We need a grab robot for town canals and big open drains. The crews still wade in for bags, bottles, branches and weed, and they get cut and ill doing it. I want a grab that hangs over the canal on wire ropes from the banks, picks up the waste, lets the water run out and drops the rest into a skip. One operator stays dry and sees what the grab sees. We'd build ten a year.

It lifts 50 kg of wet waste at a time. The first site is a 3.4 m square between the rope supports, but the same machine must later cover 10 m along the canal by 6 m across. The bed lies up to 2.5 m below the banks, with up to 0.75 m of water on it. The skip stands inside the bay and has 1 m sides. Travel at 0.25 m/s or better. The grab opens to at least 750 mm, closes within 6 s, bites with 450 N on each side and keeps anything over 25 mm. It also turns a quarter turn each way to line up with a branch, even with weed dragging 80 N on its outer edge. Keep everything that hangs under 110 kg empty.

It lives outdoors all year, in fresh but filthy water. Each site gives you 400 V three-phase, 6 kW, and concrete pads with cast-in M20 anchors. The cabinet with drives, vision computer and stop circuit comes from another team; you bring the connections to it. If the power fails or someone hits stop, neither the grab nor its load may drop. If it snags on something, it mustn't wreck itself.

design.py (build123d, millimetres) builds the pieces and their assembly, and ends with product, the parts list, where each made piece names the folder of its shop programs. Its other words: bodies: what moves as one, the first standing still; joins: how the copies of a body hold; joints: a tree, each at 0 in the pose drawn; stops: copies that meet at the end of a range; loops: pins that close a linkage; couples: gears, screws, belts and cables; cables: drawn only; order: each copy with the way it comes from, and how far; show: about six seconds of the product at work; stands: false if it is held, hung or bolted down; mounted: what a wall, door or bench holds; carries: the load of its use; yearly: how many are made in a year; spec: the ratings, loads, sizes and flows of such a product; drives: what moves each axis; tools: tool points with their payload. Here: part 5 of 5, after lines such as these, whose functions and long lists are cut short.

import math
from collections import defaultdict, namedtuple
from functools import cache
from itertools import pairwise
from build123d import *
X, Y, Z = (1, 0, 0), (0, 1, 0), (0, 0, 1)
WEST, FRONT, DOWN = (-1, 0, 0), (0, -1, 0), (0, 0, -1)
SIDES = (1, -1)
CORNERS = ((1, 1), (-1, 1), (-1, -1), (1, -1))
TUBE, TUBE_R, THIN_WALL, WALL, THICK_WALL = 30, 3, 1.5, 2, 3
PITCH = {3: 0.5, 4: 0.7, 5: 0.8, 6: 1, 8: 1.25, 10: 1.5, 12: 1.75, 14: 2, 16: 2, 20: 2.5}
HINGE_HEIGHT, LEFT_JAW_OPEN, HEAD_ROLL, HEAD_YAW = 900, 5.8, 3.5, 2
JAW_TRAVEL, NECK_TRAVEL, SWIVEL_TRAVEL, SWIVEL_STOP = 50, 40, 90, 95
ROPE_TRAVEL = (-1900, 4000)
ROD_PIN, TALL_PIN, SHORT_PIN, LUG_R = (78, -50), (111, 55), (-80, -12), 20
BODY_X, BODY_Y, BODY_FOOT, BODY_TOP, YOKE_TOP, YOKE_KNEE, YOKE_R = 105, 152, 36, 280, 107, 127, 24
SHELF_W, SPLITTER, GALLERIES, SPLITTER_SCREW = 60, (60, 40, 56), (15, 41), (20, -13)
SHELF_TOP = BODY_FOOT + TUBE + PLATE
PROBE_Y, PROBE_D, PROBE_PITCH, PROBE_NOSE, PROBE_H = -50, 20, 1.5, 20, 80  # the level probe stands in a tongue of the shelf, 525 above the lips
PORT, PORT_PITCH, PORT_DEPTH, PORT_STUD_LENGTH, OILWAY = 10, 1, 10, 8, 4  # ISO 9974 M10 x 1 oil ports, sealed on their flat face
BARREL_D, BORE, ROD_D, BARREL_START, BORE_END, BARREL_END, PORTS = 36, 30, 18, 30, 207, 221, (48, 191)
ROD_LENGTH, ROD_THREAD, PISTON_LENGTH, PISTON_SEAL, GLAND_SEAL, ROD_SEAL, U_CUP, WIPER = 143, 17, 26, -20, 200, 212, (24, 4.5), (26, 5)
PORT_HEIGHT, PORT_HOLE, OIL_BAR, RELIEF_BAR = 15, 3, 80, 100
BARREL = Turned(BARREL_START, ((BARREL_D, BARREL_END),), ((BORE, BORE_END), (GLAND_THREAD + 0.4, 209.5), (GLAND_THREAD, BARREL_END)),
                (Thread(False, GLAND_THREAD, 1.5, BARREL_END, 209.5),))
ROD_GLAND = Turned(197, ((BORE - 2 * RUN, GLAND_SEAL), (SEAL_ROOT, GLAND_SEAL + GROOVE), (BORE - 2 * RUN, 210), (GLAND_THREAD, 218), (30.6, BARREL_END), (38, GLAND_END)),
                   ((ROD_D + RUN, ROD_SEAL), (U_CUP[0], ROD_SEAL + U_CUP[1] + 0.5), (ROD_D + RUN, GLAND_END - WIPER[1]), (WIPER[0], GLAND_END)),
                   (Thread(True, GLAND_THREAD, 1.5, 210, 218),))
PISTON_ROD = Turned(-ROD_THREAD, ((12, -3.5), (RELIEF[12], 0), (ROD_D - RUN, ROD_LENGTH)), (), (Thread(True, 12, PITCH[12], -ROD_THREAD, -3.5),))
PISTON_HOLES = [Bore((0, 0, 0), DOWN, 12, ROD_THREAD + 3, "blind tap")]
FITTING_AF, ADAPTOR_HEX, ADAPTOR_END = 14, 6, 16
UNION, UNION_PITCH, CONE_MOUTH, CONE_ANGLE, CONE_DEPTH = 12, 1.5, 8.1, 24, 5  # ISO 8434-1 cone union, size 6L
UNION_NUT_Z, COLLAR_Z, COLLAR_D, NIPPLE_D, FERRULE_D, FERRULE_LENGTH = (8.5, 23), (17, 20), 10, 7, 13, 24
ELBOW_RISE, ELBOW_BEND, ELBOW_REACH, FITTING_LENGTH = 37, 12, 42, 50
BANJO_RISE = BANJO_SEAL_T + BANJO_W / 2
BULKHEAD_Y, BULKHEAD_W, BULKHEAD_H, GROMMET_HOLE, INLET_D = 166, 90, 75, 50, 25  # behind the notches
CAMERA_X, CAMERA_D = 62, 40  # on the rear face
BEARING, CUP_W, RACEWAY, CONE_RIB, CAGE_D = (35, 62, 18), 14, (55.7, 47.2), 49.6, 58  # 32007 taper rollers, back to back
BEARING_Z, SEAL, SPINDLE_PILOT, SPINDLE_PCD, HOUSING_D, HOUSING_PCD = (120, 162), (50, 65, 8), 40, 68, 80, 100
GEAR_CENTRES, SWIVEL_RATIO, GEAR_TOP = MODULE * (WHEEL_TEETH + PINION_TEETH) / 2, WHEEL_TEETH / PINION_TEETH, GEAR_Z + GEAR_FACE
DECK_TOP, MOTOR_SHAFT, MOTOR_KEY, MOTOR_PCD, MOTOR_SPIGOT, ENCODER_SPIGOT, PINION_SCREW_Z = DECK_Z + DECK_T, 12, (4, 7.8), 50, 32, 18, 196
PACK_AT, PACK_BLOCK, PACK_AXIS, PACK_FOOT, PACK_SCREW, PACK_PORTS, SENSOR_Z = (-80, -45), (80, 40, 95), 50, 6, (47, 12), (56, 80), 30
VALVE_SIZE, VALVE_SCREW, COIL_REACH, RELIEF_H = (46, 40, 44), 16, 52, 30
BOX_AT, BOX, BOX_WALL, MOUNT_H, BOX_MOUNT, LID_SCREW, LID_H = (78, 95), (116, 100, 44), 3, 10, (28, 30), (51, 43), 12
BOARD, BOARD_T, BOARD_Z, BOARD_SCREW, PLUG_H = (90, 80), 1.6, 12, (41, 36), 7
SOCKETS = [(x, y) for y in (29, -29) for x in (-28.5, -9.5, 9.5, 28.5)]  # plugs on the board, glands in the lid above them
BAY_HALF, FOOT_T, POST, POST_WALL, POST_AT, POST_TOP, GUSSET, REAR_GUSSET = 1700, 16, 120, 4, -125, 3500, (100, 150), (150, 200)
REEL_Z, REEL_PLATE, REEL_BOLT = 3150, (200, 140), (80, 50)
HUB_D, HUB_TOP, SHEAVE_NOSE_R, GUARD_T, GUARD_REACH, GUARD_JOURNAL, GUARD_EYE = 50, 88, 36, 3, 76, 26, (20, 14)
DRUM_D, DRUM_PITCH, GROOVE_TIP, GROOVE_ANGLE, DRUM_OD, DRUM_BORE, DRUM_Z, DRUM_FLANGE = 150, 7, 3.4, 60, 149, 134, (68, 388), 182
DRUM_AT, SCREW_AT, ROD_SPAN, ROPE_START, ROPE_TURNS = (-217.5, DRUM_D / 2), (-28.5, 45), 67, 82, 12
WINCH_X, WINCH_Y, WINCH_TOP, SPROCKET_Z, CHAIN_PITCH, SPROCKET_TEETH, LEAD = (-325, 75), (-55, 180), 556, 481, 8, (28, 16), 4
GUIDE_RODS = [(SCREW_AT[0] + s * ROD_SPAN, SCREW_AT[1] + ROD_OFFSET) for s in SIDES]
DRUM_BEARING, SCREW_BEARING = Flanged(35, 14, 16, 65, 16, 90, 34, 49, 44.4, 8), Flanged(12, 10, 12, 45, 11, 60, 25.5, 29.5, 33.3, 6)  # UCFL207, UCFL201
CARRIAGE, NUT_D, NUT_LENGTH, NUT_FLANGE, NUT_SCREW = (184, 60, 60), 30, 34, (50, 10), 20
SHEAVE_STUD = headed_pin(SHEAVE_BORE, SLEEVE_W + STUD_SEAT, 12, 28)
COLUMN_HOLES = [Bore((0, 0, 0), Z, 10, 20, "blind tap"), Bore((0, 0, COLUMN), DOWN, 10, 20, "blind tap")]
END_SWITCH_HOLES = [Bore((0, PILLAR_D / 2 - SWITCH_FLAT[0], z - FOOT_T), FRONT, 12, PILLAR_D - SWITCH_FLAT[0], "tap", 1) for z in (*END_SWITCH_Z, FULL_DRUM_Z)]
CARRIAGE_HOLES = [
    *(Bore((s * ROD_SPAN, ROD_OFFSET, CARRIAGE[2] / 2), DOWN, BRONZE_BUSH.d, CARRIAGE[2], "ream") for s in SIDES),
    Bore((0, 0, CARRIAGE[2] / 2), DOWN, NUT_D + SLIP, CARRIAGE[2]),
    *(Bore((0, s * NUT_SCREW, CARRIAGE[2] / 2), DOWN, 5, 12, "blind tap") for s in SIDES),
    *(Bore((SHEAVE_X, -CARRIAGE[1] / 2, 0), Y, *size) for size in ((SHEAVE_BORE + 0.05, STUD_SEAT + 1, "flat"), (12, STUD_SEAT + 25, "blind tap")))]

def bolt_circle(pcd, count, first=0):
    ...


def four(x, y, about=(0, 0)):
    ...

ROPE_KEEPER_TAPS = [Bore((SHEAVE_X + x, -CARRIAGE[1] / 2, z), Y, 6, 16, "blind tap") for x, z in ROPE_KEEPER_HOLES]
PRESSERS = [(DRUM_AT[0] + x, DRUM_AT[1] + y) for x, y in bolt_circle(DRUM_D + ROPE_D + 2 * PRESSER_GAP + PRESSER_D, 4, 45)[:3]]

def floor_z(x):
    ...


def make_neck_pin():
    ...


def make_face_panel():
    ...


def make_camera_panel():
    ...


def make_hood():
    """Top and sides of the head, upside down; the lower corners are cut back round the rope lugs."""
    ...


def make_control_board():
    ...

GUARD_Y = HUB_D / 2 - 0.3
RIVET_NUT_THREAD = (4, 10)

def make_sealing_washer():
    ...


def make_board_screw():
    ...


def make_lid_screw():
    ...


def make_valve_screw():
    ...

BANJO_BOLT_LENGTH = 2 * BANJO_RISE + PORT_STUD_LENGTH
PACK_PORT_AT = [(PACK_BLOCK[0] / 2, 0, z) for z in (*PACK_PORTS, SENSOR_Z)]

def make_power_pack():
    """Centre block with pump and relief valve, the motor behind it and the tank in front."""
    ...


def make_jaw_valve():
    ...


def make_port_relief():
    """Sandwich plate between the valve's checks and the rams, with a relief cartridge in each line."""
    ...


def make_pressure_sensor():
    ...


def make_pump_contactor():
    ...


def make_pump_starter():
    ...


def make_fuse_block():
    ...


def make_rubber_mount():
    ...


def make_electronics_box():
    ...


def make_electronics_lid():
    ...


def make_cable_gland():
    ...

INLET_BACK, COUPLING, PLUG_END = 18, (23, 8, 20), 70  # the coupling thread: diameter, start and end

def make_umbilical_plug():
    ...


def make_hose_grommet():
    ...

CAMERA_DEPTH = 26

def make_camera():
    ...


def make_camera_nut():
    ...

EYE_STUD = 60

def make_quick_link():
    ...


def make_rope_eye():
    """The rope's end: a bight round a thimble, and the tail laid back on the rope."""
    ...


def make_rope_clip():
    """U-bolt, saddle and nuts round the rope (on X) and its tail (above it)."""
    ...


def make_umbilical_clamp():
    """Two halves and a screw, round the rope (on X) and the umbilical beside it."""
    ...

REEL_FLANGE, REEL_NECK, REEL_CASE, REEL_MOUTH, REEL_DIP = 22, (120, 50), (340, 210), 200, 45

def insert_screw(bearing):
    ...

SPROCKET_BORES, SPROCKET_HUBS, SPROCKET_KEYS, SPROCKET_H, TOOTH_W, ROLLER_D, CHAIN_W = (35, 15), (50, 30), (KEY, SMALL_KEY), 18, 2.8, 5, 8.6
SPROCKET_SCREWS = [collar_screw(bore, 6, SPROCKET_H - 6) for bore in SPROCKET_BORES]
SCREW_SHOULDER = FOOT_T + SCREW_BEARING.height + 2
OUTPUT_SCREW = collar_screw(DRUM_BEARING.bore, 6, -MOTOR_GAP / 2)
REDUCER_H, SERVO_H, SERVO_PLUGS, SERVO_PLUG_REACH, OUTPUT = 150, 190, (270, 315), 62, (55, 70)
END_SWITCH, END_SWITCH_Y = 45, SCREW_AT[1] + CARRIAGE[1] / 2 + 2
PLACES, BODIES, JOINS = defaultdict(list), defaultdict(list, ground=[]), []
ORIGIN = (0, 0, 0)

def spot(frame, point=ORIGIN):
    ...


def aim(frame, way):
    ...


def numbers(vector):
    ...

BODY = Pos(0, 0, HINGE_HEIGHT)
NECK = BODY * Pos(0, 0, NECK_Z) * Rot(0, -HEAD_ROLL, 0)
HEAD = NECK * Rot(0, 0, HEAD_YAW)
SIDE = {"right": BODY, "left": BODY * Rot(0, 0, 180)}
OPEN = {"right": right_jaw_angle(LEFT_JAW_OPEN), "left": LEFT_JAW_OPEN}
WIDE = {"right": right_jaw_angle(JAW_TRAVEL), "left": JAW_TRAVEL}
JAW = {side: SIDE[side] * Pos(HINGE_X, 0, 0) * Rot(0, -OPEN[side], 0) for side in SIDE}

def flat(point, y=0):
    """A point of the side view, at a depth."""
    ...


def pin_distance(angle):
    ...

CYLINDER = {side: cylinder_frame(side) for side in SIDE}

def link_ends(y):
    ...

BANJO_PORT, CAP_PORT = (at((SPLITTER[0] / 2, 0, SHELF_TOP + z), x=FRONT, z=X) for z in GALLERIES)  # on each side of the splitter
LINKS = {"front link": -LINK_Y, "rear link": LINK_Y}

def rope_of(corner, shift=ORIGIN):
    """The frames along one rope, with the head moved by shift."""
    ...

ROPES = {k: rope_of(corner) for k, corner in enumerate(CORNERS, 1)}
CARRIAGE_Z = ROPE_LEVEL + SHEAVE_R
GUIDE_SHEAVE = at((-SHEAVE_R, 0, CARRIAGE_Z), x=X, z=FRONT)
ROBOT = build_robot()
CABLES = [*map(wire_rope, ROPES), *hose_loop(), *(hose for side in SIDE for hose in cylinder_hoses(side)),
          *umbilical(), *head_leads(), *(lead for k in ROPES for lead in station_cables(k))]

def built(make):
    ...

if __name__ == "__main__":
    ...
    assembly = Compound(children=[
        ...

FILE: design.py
        *[place * built(make_power_pack) for place in PLACES["Power pack"]],  # Power pack
        *[place * built(make_port_relief) for place in PLACES["Port relief"]],  # Port relief
        *[place * built(make_jaw_valve) for place in PLACES["Jaw valve"]],  # Jaw valve
        *[place * built(make_valve_screw) for place in PLACES["Valve screw"]],  # Valve screw
        *[place * built(make_pressure_sensor) for place in PLACES["Pressure sensor"]],  # Pressure sensor
        *[place * built(make_pump_contactor) for place in PLACES["Pump contactor"]],  # Pump contactor
        *[place * built(make_pump_starter) for place in PLACES["Pump starter"]],  # Pump starter
        *[place * built(make_fuse_block) for place in PLACES["Fuse block"]],  # Fuse block
        *[place * built(make_rubber_mount) for place in PLACES["Rubber mount"]],  # Rubber mount
        *[place * built(make_electronics_box) for place in PLACES["Electronics box"]],  # Electronics box
        *[place * built(make_sealing_washer) for place in PLACES["Sealing washer"]],  # Sealing washer
        *[place * built(make_control_board) for place in PLACES["Control board"]],  # Control board
        *[place * built(make_board_screw) for place in PLACES["Board screw"]],  # Board screw
        *[place * built(make_electronics_lid) for place in PLACES["Electronics lid"]],  # Electronics lid
        *[place * built(make_lid_screw) for place in PLACES["Lid screw"]],  # Lid screw
        *[place * built(make_cable_gland) for place in PLACES["Cable gland"]],  # Cable gland
        *[place * built(make_hose_grommet) for place in PLACES["Hose grommet"]],  # Hose grommet
        *[place * built(make_camera_panel) for place in PLACES["Camera panel"]],  # Camera panel
        *[place * built(make_camera) for place in PLACES["Camera"]],  # Camera
        *[place * built(make_camera_nut) for place in PLACES["Camera nut"]],  # Camera nut
        *[place * built(make_face_panel) for place in PLACES["Face panel"]],  # Face panel
        *[place * built(make_hood) for place in PLACES["Hood"]],  # Hood
        *[place * built(make_umbilical_plug) for place in PLACES["Umbilical plug"]],  # Umbilical plug
        *[place * built(make_neck_pin) for place in PLACES["Neck pin"]],  # Neck pin
        *[place * built(make_quick_link) for place in PLACES["Quick link"]],  # Quick link
        *[place * built(make_rope_eye) for place in PLACES["Rope eye"]],  # Rope eye
        *[place * built(make_rope_clip) for place in PLACES["Rope clip"]],  # Rope clip
        *[place * built(make_umbilical_clamp) for place in PLACES["Umbilical clamp"]],  # Umbilical clamp
    ])


# ======== The product

def made(material, finish, *names):
    return {name: {"folder": name.lower().replace(" ", "_"), "material": material, "finish": finish} for name in names}


def standard(name, finish="stainless steel"):
    return {"bought": name, "finish": finish}


def unit(name, material, finish, grams, *threads):
    return {"bought": name, "material": material, "finish": finish, "grams": grams, **({"threads": list(threads)} if threads else {})}


def thread(male, d, start, way, length, pitch=None):
    return {"male": male, "d": d, "pitch": pitch or PITCH[d], "from": list(start), "to": numbers(Vector(start) + Vector(way) * length)}


def hub_thread(screw, bore, d):
    """The part of a set screw's hole that lies in a hub."""
    return thread(False, screw.d, (0, bore / 2, screw.at[2]), Y, (d - bore) / 2)


def planned(piece=None, holes=()):
    """The threads of a made piece that screws into another made piece."""
    return [*(thread(t.male, t.d, (0, 0, t.start), Z, t.end - t.start, t.pitch) for t in (piece.threads if piece else ())),
            *(thread(False, h.d, h.at, h.along, h.depth, h.pitch) for h in holes if h.kind.endswith("tap"))]


STAINLESS, STEEL, ALUMINIUM, POLYMER = "stainless steel 304", "structural steel S355", "aluminium 6061-T6", "acetal (POM)"
PORT_STUD = thread(True, PORT, ORIGIN, DOWN, PORT_STUD_LENGTH, PORT_PITCH)
BEARING_UNIT, LOAD_RING = "taper roller bearing 32007 35 x 62 x 18, greased", "swivel load ring M12, 1 t"
SWIVEL_DRIVE, WINCH_DRIVE = "DC motor 24 V 40 W with self-locking worm gearbox, 15 N m at 10 rpm, IP65", "servo gearmotor 400 V 1 kW with 80:1 planetary reducer, brake and multi-turn encoder"
SHEAVE_UNIT, LEAD_SCREW_UNIT = "rope sheave 120 for 6 mm rope on sealed ball bearings", "lead screw Tr20 x 4 with flange nut, ends machined"
DRUM_BEARING_UNIT, SCREW_BEARING_UNIT = "flange bearing UCFL207", "flange bearing UCFL201"
ELBOW_UNIT, FITTING_UNIT = (f"crimped hose end DN4, {way}, with swivel nut M12 x 1.5 and 24 degree cone, 200 bar" for way in ("90 degree bend", "straight"))
UNION_NUT_THREAD = thread(False, UNION, (0, 0, UNION_NUT_Z[0]), Z, COLLAR_Z[0] - UNION_NUT_Z[0], UNION_PITCH)
ROLLER_UNIT = "conveyor roller 50 x 314 on ball bearings, axle 14 x 540 tapped M10"

PIECES = {
    **made(STAINLESS, "stainless steel",
           "Basket rail", "Basket end bar", "Cross bar", "Lip bar", "Bay bar", "Well bar", "Mouth post", "Heel post", "Floor rail", "Side brace", "Floor rib", "Rib cap",
           "Side panel", "Floor panel", "Heel panel", "Toothed lip", "Basket ear", "Rod lug", "Tall bracket", "Tall inner bracket", "Short bracket",
           "Short inner bracket", "Link bar", "Eye boss", "Clevis pin", "Jaw pin", "Port boss",
           "Body post", "Body foot rail", "Body cross rail", "Body side rail", "Hinge yoke", "Hinge tube", "Hinge boss", "Cylinder lug", "Lower cheek",
           "Stop cheek", "Neck boss", "Shoulder", "Cover stud", "Front cover", "Rear cover", "Top cover", "Side cover", "Splitter shelf",
           "Neck cross rail", "Neck side rail", "Neck rib", "Neck plate", "Upper cheek", "Upper inner cheek", "Stop pin", "Neck pin",
           "Head cross rail", "Head side rail", "Head post", "Post sleeve", "Rope lug", "Head floor", "Head rib", "Head cross rib", "Face strip", "Hose bulkhead", "Inlet bulkhead", "Face panel", "Camera panel", "Hood",
           "Swivel hub", "Sheave cheek", "Sheave spacer", "Keeper plate", "Rope guard", "Guard shroud", "Pressure plate", "Guide rod", "Steady rod", "Sheave stud"),
    **made(STAINLESS, "chrome", "Piston rod"),
    **made("stainless steel 420", "stainless steel", "Pintle", "Spindle", "Clutch hub"),
    **made("brass C360", "brass", "Magnet holder"),
    **made(STAINLESS, "dark grey paint", "Barrel", "Cylinder cap"),
    **made("phosphor bronze", "#23407a paint", "Rod gland"),
    **made(POLYMER, "black plastic", "Rope keeper"),
    **made("phosphor bronze", "phosphor bronze", "Piston"),
    **made(ALUMINIUM, "aluminium", "Oil splitter", "Swivel housing", "Inner spacer", "Deck pillar", "Carriage", "Winch pillar", "Switch pillar"),
    **made("aluminium 5052-H32", "aluminium", "Deck"),
    **made("alloy steel 42CrMo4", "blackened steel", "Gear wheel", "Pinion"),
    **made(STEEL, "zinc steel", "Foot plate", "Station post", "Gusset", "Rear gusset", "Cover tab", "Post cap", "Pintle shelf", "Reel plate",
           "Rope drum", "Drum flange", "Drum shaft", "Winch top"),
    **made("galvanised steel DX51D", "zinc steel", "Winch cover"),
    **made("FR4", "green plastic", "Control board"),
    "Cover screw": standard("ISO7380 M4x8"), "Button screw": standard("ISO7380 M6x16"), "Board screw": standard("ISO7380 M3x8"),
    "Panel screw": standard("ISO7380 M4x12"), "Clinch nut": standard("CLINCH M6"), "Flange bolt": standard("ISO4017 M10x25"),
    "Lid screw": standard("ISO4762 M4x20"), "Housing screw": standard("ISO4762 M8x16"), "Spindle screw": standard("ISO4762 M10x16"),
    "Valve screw": standard("ISO4762 M5x80"), "Nut screw": standard("ISO4762 M5x20"), "Lip bolt": standard("ISO10642 M8x25"),
    "Winch bolt": standard("ISO4017 M10x30"), "Bearing bolt": standard("ISO4017 M14x30"), "Column screw": standard("ISO10642 M10x30"),
    "Earth screw": standard("ISO4017 M6x10"), "Set screw": standard("ISO4026 M5x6"), "Hub screw": standard("ISO4026 M6x8"), "Collar screw": standard("ISO4026 M8x8"),
    "Lip nut": standard("ISO7040 M8"), "Clevis nut": standard("ISO7040 M10"), "Pin nut": standard("ISO7040 M12"),
    "Stop screw": standard("ISO4762 M10x12"), "Keeper screw": standard("ISO4017 M6x12"), "Rope keeper screw": standard("ISO4762 M6x40"), "Torque bolt": standard("ISO4017 M12x45"),
    "Small washer": standard("ISO7089 M6"), "Clevis washer": standard("ISO7089 M10"), "Pin washer": standard("ISO7089 M12"),
    "Bore seal": standard("ORING 25x2.5", "black rubber"), "Clutch screw": standard("ISO7380 M6x16"), "Probe nut": standard("ISO4035 M20x1.5"),
    "Encoder magnet": unit("NdFeB disc magnet 6 x 3, magnetised across its diameter", "NdFeB", "nickel", 0.6),
    "Cable gland": unit("cable gland M12 x 1.5, IP68, for 3 to 6 mm", "PA6", "grey plastic", 4, thread(True, 12, ORIGIN, DOWN, 8, 1.5)),
    "Inlet socket": unit("M23 hybrid panel socket, 48 V 20 A and Ethernet, IP67, M25 x 1.5", "brass C360", "nickel", 70,
                         thread(True, INLET_D, ORIGIN, DOWN, INLET_BACK, 1.5), thread(True, COUPLING[0], (0, 0, COUPLING[2]), DOWN, COUPLING[2] - 4, 1)),
    "Umbilical plug": unit("M23 hybrid plug, keyed, with cord grip, IP67", "brass C360", "nickel", 110, thread(False, COUPLING[0], (0, 0, COUPLING[1]), Z, COUPLING[2] - COUPLING[1], 1)),
    "Inlet nut": unit("panel nut M25 x 1.5", "brass C360", "nickel", 12, thread(False, INLET_D, ORIGIN, Z, 5, 1.5)),
    "Umbilical clamp": unit("twin clamp for 6 mm rope and 10 mm cable", "PA6", "black plastic", 35),
    "Cable reel": unit("enclosed spring cable reel for 18 m of 10 mm cable, slip rings for 48 V 20 A and Ethernet, IP65", "galvanised steel DX51D", "grey paint", 12000,
                       *(thread(False, 10, (x, y, 0), Z, REEL_FLANGE) for x, y in four(*REEL_BOLT))),
    "Guard eye": unit("polyurethane grommet for a 20 mm hole, bore 14", "TPU", "black rubber", 3),
    "Hose grommet": unit("slit rubber grommet for a 50 mm hole", "rubber NBR", "black rubber", 20),
    "Slot grommet": unit("slit rubber grommet for a 30 mm hole", "rubber NBR", "black rubber", 6),
    "Window trim": unit("rubber edge trim for 1.5 mm sheet, 380 long", "rubber NBR", "black rubber", 7),
    "Cable clip": unit("lined cable clip DIN 3016, 16 x 12", STAINLESS, "stainless steel", 8),
    "Rivet nut": unit("countersunk rivet nut M4, A2", STAINLESS, "stainless steel", 1.2,
                      thread(False, 4, (0, 0, -RIVET_NUT_THREAD[0]), DOWN, RIVET_NUT_THREAD[1] - RIVET_NUT_THREAD[0])),
    "Sealing washer": unit("bonded sealing washer M4, with rubber lip", STAINLESS, "stainless steel", 0.2),
    "Earth lug": unit("ring cable lug M6, 6 mm2", "copper", "tin", 4),
    "Eye bush": unit("flanged polymer bush 14 x 16 x 12", POLYMER, "dark grey plastic", 1),
    "Jaw bush": unit("flanged polymer bush 16 x 18 x 17", POLYMER, "dark grey plastic", 2),
    "Neck bush": unit("flanged polymer bush 20 x 23 x 16.5", POLYMER, "dark grey plastic", 3),
    "Bronze bush": unit("flanged sintered bronze bush 30 x 38 x 20", "sintered bronze", "phosphor bronze", 72),
    "Neck buffer": unit("polyurethane buffer sleeve 14 x 20 x 9", "TPU", "black rubber", 1.8),
    "Rod seal": unit("rod seal 18 x 24 x 4.5, polyurethane U-cup", "TPU", "#2f5fb5 plastic", 1),
    "Rod wiper": unit("press-in rod wiper 18 x 26 x 5 / 7, polyurethane in a steel case", "TPU", "#2f5fb5 plastic", 4),
    "Port adaptor": unit("stud adaptor ISO 8434-1 6L, M10 x 1 with face seal to M12 x 1.5", STAINLESS, "stainless steel", 17,
                         PORT_STUD, thread(True, UNION, (0, 0, ADAPTOR_END), DOWN, ADAPTOR_END - ADAPTOR_HEX, UNION_PITCH)),
    "Hose elbow": unit(ELBOW_UNIT, STAINLESS, "stainless steel", 30), "Elbow nut": unit(ELBOW_UNIT, STAINLESS, "stainless steel", 9, UNION_NUT_THREAD),
    "Hose fitting": unit(FITTING_UNIT, STAINLESS, "stainless steel", 26), "Fitting nut": unit(FITTING_UNIT, STAINLESS, "stainless steel", 9, UNION_NUT_THREAD),
    "Hose banjo": unit("crimped hose end DN4 with banjo eye DIN 7642 for M10, 200 bar", STAINLESS, "stainless steel", 32),
    "Banjo bolt": unit("banjo bolt M10 x 1 x 21", STAINLESS, "stainless steel", 18, thread(True, PORT, (0, 0, -BANJO_BOLT_LENGTH), Z, PORT_DEPTH + 1, PORT_PITCH)),
    "Banjo seal": unit("bonded sealing washer M10, 14 x 1.5, with NBR lip", STAINLESS, "stainless steel", 0.8),
    "Level probe": unit("hydrostatic level probe for sewage, flush diaphragm, 0 to 1 m, 24 V 0.5 W, RS-485, IP68, M20 x 1.5", "stainless steel 316", "stainless steel", 150,
                        thread(True, PROBE_D, ORIGIN, DOWN, PROBE_NOSE, PROBE_PITCH)),
    "Bearing inner ring": unit(BEARING_UNIT, "bearing steel 100Cr6", "steel", 150),
    "Bearing outer ring": unit(BEARING_UNIT, "bearing steel 100Cr6", "steel", 75),
    "Lip seal": unit("radial shaft seal DIN 3760 AS 50 x 65 x 8, with dust lip, NBR", "rubber NBR", "black rubber", 17),
    "Clutch lining": unit("friction lining for a slip hub, 85.5 x 106 x 2, dry running", "phenolic laminate", "#5b4a3a plastic", 11),
    "Clutch bush": unit("wrapped bronze bush with PTFE lining 85 x 90, cut to 4.5 long", "phosphor bronze", "phosphor bronze", 25),
    "Clutch spring": unit("stack of three disc springs 15 x 6.2 x 0.6 in series, free height 3.15, 405 N at 2.2", "stainless spring steel 301", "stainless steel", 2),
    "Spindle key": unit("parallel key DIN 6885 A 10 x 8 x 22", "steel C45", "steel", 12),
    "Drum key": unit("parallel key DIN 6885 A 10 x 8 x 40", "steel C45", "steel", 24),
    "Sprocket key": unit("parallel key DIN 6885 A 10 x 8 x 22", "steel C45", "steel", 12),
    "Screw key": unit("parallel key DIN 6885 A 5 x 5 x 14", "steel C45", "steel", 2.5),
    "Lock nut": unit("self-locking shaft nut M30 x 1.5", "steel C45", "zinc steel", 60, thread(False, 30, ORIGIN, Z, 10, 1.5)),
    "Swivel encoder": unit("absolute magnetic angle encoder 5 V, 12 bit", "PA6", "black plastic", 30),
    "Swivel motor": unit(SWIVEL_DRIVE, "aluminium A380", "dark grey paint", 1300, *(thread(False, 6, (x, y, 0), Z, 14) for x, y in bolt_circle(MOTOR_PCD, 3))),
    "Swivel motor shaft": unit(SWIVEL_DRIVE, "steel C45", "steel", 70),
    "Power pack": unit("hydraulic micro power pack 24 V 250 W, 1.2 l/min, relief valve 80 bar, IP65", "aluminium 6061-T6", "dark grey paint", 3600,
                       *(thread(False, PORT, port, WEST, PORT_DEPTH, PORT_PITCH) for port in PACK_PORT_AT),
                       *(thread(False, 5, (s * VALVE_SCREW, 0, PACK_BLOCK[2]), DOWN, 9) for s in SIDES)),
    "Jaw valve": unit("4/3 solenoid valve NG3 with load-holding checks, 24 V 2 x 20 W", "steel C45", "blackened steel", 900),
    "Port relief": unit(f"sandwich relief valve NG3, A and B to tank at {RELIEF_BAR} bar, with make-up checks", "steel C45", "blackened steel", 500),
    "Pressure sensor": unit("pressure sensor 0 to 160 bar, 5 V, M10 x 1", STAINLESS, "stainless steel", 45, PORT_STUD),
    "Converter": unit("DC converter 48 V (36 to 60) to 24 V 30 A, potted, IP67", ALUMINIUM, "aluminium", 560),
    "Pump starter": unit("soft-start DC motor controller 24 V 30 A, limit set to 18 A, potted", ALUMINIUM, "aluminium", 150),
    "Tilt sensor": unit("two-axis tilt sensor, 48 V 1 W, RS-485, IP67", ALUMINIUM, "dark grey paint", 90),
    "Network switch": unit("Ethernet switch and RS-485 gateway 48 V, PoE, with a 24 V sensor supply, IP67", ALUMINIUM, "dark grey paint", 150),
    "Pump contactor": unit("sealed DC contactor 24 V 50 A", "PA6", "black plastic", 150),
    "Fuse block": unit("sealed fuse block, 20 A and 5 A", "PA6", "black plastic", 60),
    "Connector box": unit("connector box IP66 with sockets for motor, brake, encoder and sensors", "aluminium A380", "grey paint", 600),
    "Rubber mount": unit("rubber mount 15 x 10, M4 stud and socket", "rubber NR", "black rubber", 5,
                         thread(True, 4, ORIGIN, DOWN, MOUNT_H), thread(False, 4, (0, 0, MOUNT_H), DOWN, 6)),
    "Electronics box": unit("polycarbonate enclosure 116 x 100 x 56, IP67, base", "PC", "light grey plastic", 110,
                            *(thread(False, 3, (x, y, BOARD_Z), DOWN, 7) for x, y in four(*BOARD_SCREW)),
                            *(thread(False, 4, (x, y, BOX[2]), DOWN, 11) for x, y in four(*LID_SCREW))),
    "Electronics lid": unit("enclosure lid with gasket and eight M12 entries", "PC", "light grey plastic", 55,
                            *(thread(False, 12, (x, y, LID_H), DOWN, BOX_WALL, 1.5) for x, y in SOCKETS)),
    "Camera": unit("panel-mount Ethernet camera with ring lamp, PoE 5 W, IP68, M40 x 1.5", ALUMINIUM, "aluminium", 130, thread(True, CAMERA_D, ORIGIN, DOWN, CAMERA_DEPTH, 1.5)),
    "Camera nut": unit("panel nut M40 x 1.5", "brass C360", "nickel", 35, thread(False, CAMERA_D, ORIGIN, Z, 6, 1.5)),
    "Swivel eye": unit(LOAD_RING, "stainless steel 316", "stainless steel", 130, thread(True, 12, (0, 0, -EYE_STUD), Z, 25)),
    "Swivel link": unit(LOAD_RING, "stainless steel 316", "stainless steel", 45),
    "Quick link": unit("chain quick link 7 mm, opens by its screw sleeve, 0.9 t", "stainless steel 316", "stainless steel", 55),
    "Rope eye": unit("wire rope 6 mm 7 x 19, end with thimble", "stainless steel 316", "stainless steel", 215),
    "Rope clip": unit("wire rope clip for 6 mm rope", "stainless steel 316", "stainless steel", 55),
    "Rope stop": unit("swaged rope stop for 6 mm rope", "copper", "copper", 15),
    "Sheave wheel": unit(SHEAVE_UNIT, "PA6", "black plastic", 420),
    "Sheave sleeve": unit(SHEAVE_UNIT, "bearing steel 100Cr6", "steel", 90),
    "Load pin": unit("load pin 20 mm with keeper slot, 10 kN, 4 to 20 mA", "stainless steel 420", "stainless steel", 270),
    "Pressure roller": unit(ROLLER_UNIT, "PVC", "grey plastic", 250),
    "Roller axle": unit(ROLLER_UNIT, "steel C45", "zinc steel", 630, *planned(holes=COLUMN_HOLES)),
    "Drum bearing housing": unit(DRUM_BEARING_UNIT, "cast iron", "dark green paint", 800),
    "Drum bearing insert": unit(DRUM_BEARING_UNIT, "bearing steel 100Cr6", "steel", 400, hub_thread(insert_screw(DRUM_BEARING), DRUM_BEARING.bore, DRUM_BEARING.collar)),
    "Screw bearing housing": unit(SCREW_BEARING_UNIT, "cast iron", "dark green paint", 290),
    "Screw bearing insert": unit(SCREW_BEARING_UNIT, "bearing steel 100Cr6", "steel", 160, hub_thread(insert_screw(SCREW_BEARING), SCREW_BEARING.bore, SCREW_BEARING.collar)),
    "Lead screw": unit(LEAD_SCREW_UNIT, "steel C45", "steel", 1100, thread(True, 20, (0, 0, SCREW_SHOULDER), Z, SPROCKET_Z - SCREW_SHOULDER, LEAD)),
    "Lead nut": unit(LEAD_SCREW_UNIT, "phosphor bronze", "phosphor bronze", 250, thread(False, 20, (0, 0, NUT_FLANGE[1]), DOWN, NUT_FLANGE[1] + NUT_LENGTH, LEAD)),
    "Drum sprocket": unit("sprocket 05B-1, 28 teeth, bore 35 with keyway", "steel C45", "blackened steel", 185, hub_thread(SPROCKET_SCREWS[0], SPROCKET_BORES[0], SPROCKET_HUBS[0])),
    "Screw sprocket": unit("sprocket 05B-1, 16 teeth, bore 15 with keyway", "steel C45", "blackened steel", 85, hub_thread(SPROCKET_SCREWS[1], SPROCKET_BORES[1], SPROCKET_HUBS[1])),
    "Roller chain": unit("roller chain 05B-1, 70 links, with connecting link", "steel C45", "steel", 100),
    "Winch gearmotor": unit(WINCH_DRIVE, "aluminium A380", "black paint", 11500),
    "Winch output": unit(WINCH_DRIVE, "alloy steel 42CrMo4", "steel", 900, hub_thread(OUTPUT_SCREW, DRUM_BEARING.bore, OUTPUT[0])),
    "Torque bush": unit("rubber-metal bush 32 x 16 for an M12 bolt", "steel C45", "black rubber", 80),
    "End switch": unit("inductive end switch M12 x 1, 24 V, 4 mm on all metals", "brass C360", "nickel", 25, thread(True, 12, ORIGIN, Z, END_SWITCH, 1)),
    "Switch nut": unit("lock nut M12 x 1, thin", "brass C360", "nickel", 4, thread(False, 12, ORIGIN, Z, 4, 1)),
}

for name, threads in {"Barrel": planned(BARREL), "Rod gland": planned(ROD_GLAND), "Piston rod": planned(PISTON_ROD), "Piston": planned(holes=PISTON_HOLES),
                      "Sheave stud": planned(SHEAVE_STUD), "Carriage": planned(holes=CARRIAGE_HOLES + ROPE_KEEPER_TAPS),
                      "Switch pillar": planned(holes=COLUMN_HOLES + END_SWITCH_HOLES)}.items():
    PIECES[name]["threads"] = threads


def joint(kind, name, on, moves, frame, place, axis, travel=None, **more):
    return {"name": name, "type": kind, "on": on, "moves": moves, "at": numbers(spot(frame, place)), "axis": numbers(aim(frame, axis)),
            **({"range": numbers(travel)} if travel else {}), **more}


def loop(first, second, frame, place, axis, **more):
    return {"between": [first, second], "at": numbers(spot(frame, place)), "axis": numbers(aim(frame, axis)), **more}


DRUM_DEGREES = 360 / (math.pi * DRUM_D - DRUM_PITCH)  # for each mm of rope; the guide sheave's own travel takes up a pitch a turn


def station_joints(k):
    rope, station = ROPES[k], ROPES[k].station
    return [joint("hinge", f"sheave swivel {k}", "ground", f"swivel {k}", rope.swivel, (0, 0, DRUM_BEARING.height / 2), Z),
            joint("hinge", f"rope guard {k}", f"swivel {k}", f"guard {k}", rope.guard, (0, GUARD_Y - GUARD_T / 2, 0), Y),
            joint("hinge", f"top sheave {k}", f"swivel {k}", f"top sheave {k}", rope.guard, ORIGIN, Y),
            joint("slide", f"rope {k}", f"guard {k}", f"rope end {k}", rope.end, ORIGIN, WEST, ROPE_TRAVEL),
            joint("hinge", f"drum {k}", "ground", f"drum {k}", station, (*DRUM_AT, FOOT_T + DRUM_BEARING.height / 2), Z),
            joint("hinge", f"lead screw {k}", "ground", f"screw {k}", station, (*SCREW_AT, FOOT_T + SCREW_BEARING.height / 2), Z),
            joint("slide", f"level wind {k}", "ground", f"carriage {k}", station, (*GUIDE_RODS[0], CARRIAGE_Z), Z),
            joint("hinge", f"guide sheave {k}", f"carriage {k}", f"guide sheave {k}", station * GUIDE_SHEAVE, ORIGIN, Z),
            *(joint("hinge", f"roller {k}{n}", "ground", f"roller {k}{n}", station, (x, y, sum(DRUM_Z) / 2), Z) for n, (x, y) in zip("abc", PRESSERS))]


def station_couples(k):
    return [{"follows": f"drum {k}", "drive": f"rope {k}", "ratio": DRUM_DEGREES, "cable": True},
            {"follows": f"lead screw {k}", "drive": f"drum {k}", "ratio": SPROCKET_TEETH[0] / SPROCKET_TEETH[1],
             "between": [f"Screw sprocket-{k}", f"Drum sprocket-{k}"], "belt": f"Roller chain-{k}"},
            {"follows": f"level wind {k}", "drive": f"lead screw {k}", "ratio": -LEAD / 360, "between": [f"Lead nut-{k}", f"Lead screw-{k}"], "unit": True}]


def jaw_joints(side):
    return [joint("hinge", f"{side} jaw", "body", f"{side} jaw", JAW[side], ORIGIN, FRONT, (-OPEN[side], WIDE[side] - OPEN[side])),
            joint("hinge", f"{side} cylinder", "body", f"{side} barrel", CYLINDER[side], ORIGIN, Y),
            joint("slide", f"{side} ram", f"{side} barrel", f"{side} rod", CYLINDER[side], (0, 0, ROD_SEAL), Z,
                  [pin_distance(angle) - pin_distance(OPEN[side]) for angle in (WIDE[side], 0)])]


def travel_to(x, y, z):
    """Rope lengths that move the head by x, y and z; the fourth rope follows from the other three."""
    return {f"rope {k}": round(rope_of(CORNERS[k - 1], (x, y, z)).length - ROPES[k].length) for k in (1, 2, 3)}


ROPE_PULL = 2500
RAM_FORCE = round(OIL_BAR / 10 * math.pi * BORE ** 2 / 4, -1)  # at the relief valve's setting: over 300 N m on each jaw
JAWS_OPEN, JAWS_SHUT = ({"left ram": round(pin_distance(angle) - pin_distance(LEFT_JAW_OPEN), 1)} for angle in (JAW_TRAVEL - 0.5, 0.3))

product = {
    "name": "Canal-cleaning grab robot on four winch ropes",
    "yearly": 10,
    "pieces": PIECES,
    "bodies": dict(BODIES),
    "joins": JOINS,
    "joints": [
        *(j for k in ROPES for j in station_joints(k)),
        joint("cord", "hang", "rope end 1", "head", ROPES[1].end, ORIGIN, aim(ROPES[1].end.inverse(), DOWN), (-1, 1)),
        joint("hinge", "swivel", "head", "neck", NECK, (0, 0, BEARING_Z[0] + BEARING[2] / 2), Z, (HEAD_YAW - SWIVEL_TRAVEL, HEAD_YAW + SWIVEL_TRAVEL)),
        joint("hinge", "swivel motor", "head", "pinion", HEAD, (GEAR_CENTRES, 0, DECK_TOP + 15), Z),
        joint("hinge", "neck", "neck", "body", NECK, (0, BODY_Y - TUBE / 2, 0), Y, (-NECK_TRAVEL - HEAD_ROLL, NECK_TRAVEL - HEAD_ROLL), holds_by="load"),
        *(j for side in SIDE for j in jaw_joints(side)),
        *(joint("hinge", name, "left jaw", name, Location(), link_ends(y)[0], Y) for name, y in LINKS.items())],
    "loops": [*(loop("head", f"rope end {k}", rope.end, ORIGIN, X, type="ball") for k, rope in ROPES.items()),
              *(loop(f"{side} rod", f"{side} jaw", JAW[side], flat(ROD_PIN), Y) for side in SIDE),
              *(loop(name, "right jaw", Location(), link_ends(y)[1], Y) for name, y in LINKS.items())],
    "couples": [*(c for k in ROPES for c in station_couples(k)),
                {"follows": "swivel motor", "drive": "swivel", "ratio": -SWIVEL_RATIO, "between": ["Pinion-1", "Gear wheel-1"]}],
    "stops": [{"joint": "neck", "at": s * NECK_TRAVEL - HEAD_ROLL, "between": ["Stop cheek-1", "Neck buffer-1"]} for s in SIDES]
             + [{"joint": "swivel", "at": HEAD_YAW + s * SWIVEL_STOP, "between": ["Stop screw-1", "Swivel housing-1"]} for s in SIDES]
             + [{"joint": "left jaw", "at": JAW_TRAVEL - LEFT_JAW_OPEN, "between": ["Piston-1", "Cylinder cap-1"]}],
    "drives": [
        # 3.2 N m x 80 x 0.94 on the drum's 75 mm, less the level wind, is 3000 N; the load pins trip above the rated pull
        *({"joint": f"rope {k}", "by": [f"Winch gearmotor-{k}", f"Winch output-{k}"], "rated": ROPE_PULL, "peak": 2 * ROPE_PULL, "speed": 294, "brake": True} for k in ROPES),
        {"joint": "swivel", "by": ["Swivel motor-1", "Swivel motor shaft-1"], "rated": 55, "peak": 65, "speed": 15, "brake": True},  # the worm locks itself, and the clutch slips at 70
        # One valve feeds both rams, and its checks hold them; the links make the two jaws one axis
        *({"joint": f"{side} ram", "by": [f"Barrel-{n}", f"Piston-{n}"], "rated": 5000, "peak": RAM_FORCE, "speed": 14, "brake": True} for n, side in enumerate(SIDE, 1))],
    "tools": [{"on": "Floor panel-1", "at": numbers(spot(JAW["right"], (0, 0, floor_z(0)))), "payload_kg": 50}],
    "cables": CABLES,
    "order": ROBOT.steps,
    "show": [{"move": {**travel_to(-450, -200, 100), **JAWS_OPEN, "swivel": 40, "neck": 0}, "seconds": 1.5},
             {"move": {**travel_to(-450, -200, -380), "neck": 0}, "seconds": 1},
             {"move": {**JAWS_SHUT, "neck": 0}, "seconds": 1},
             {"move": {**travel_to(-300, -100, 550), "neck": 6}, "seconds": 1.2},
             {"move": {**travel_to(500, 250, 550), "swivel": -50, "neck": -6}, "seconds": 1.5},
             {"move": {**JAWS_OPEN, "neck": 0}, "seconds": 1}],
    "carries": [{"on": ["Floor panel-1", "Floor panel-2"], "newtons": 500}],
    "stands": False,
    "mounted": [f"Foot plate-{k}" for k in ROPES],
    "spec": {
        "grams": 650000,
        "volts": 400, "watts": 6000,
        "work": [{"drive": "left ram", "by": "fluid", "out": "left jaw", "travel": JAW_TRAVEL, "newtons": 300000, "rated": RAM_FORCE}],
        "loads": [{"in": "Barrel-1", "bar": RELIEF_BAR},
                  {"on": "Load pin-1", "newtons": ROPE_PULL, "way": numbers(aim(ROPES[1].swivel, X)), "at": numbers(spot(ROPES[1].guard))}],
        "flows": [{"of": "oil", "bar": OIL_BAR, "bore": OILWAY - 0.5,
                   "in": numbers(spot(BODY, (0, SPLITTER[1] / 2 + FITTING_LENGTH - 2, SHELF_TOP + z))),
                   "out": numbers(spot(BODY, out))}
                  for z, out in zip(GALLERIES, (spot(BANJO_PORT, (ELBOW_REACH - 2, 0, BANJO_RISE)), spot(CAP_PORT, (0, 0, FITTING_LENGTH - 2))))]},
}
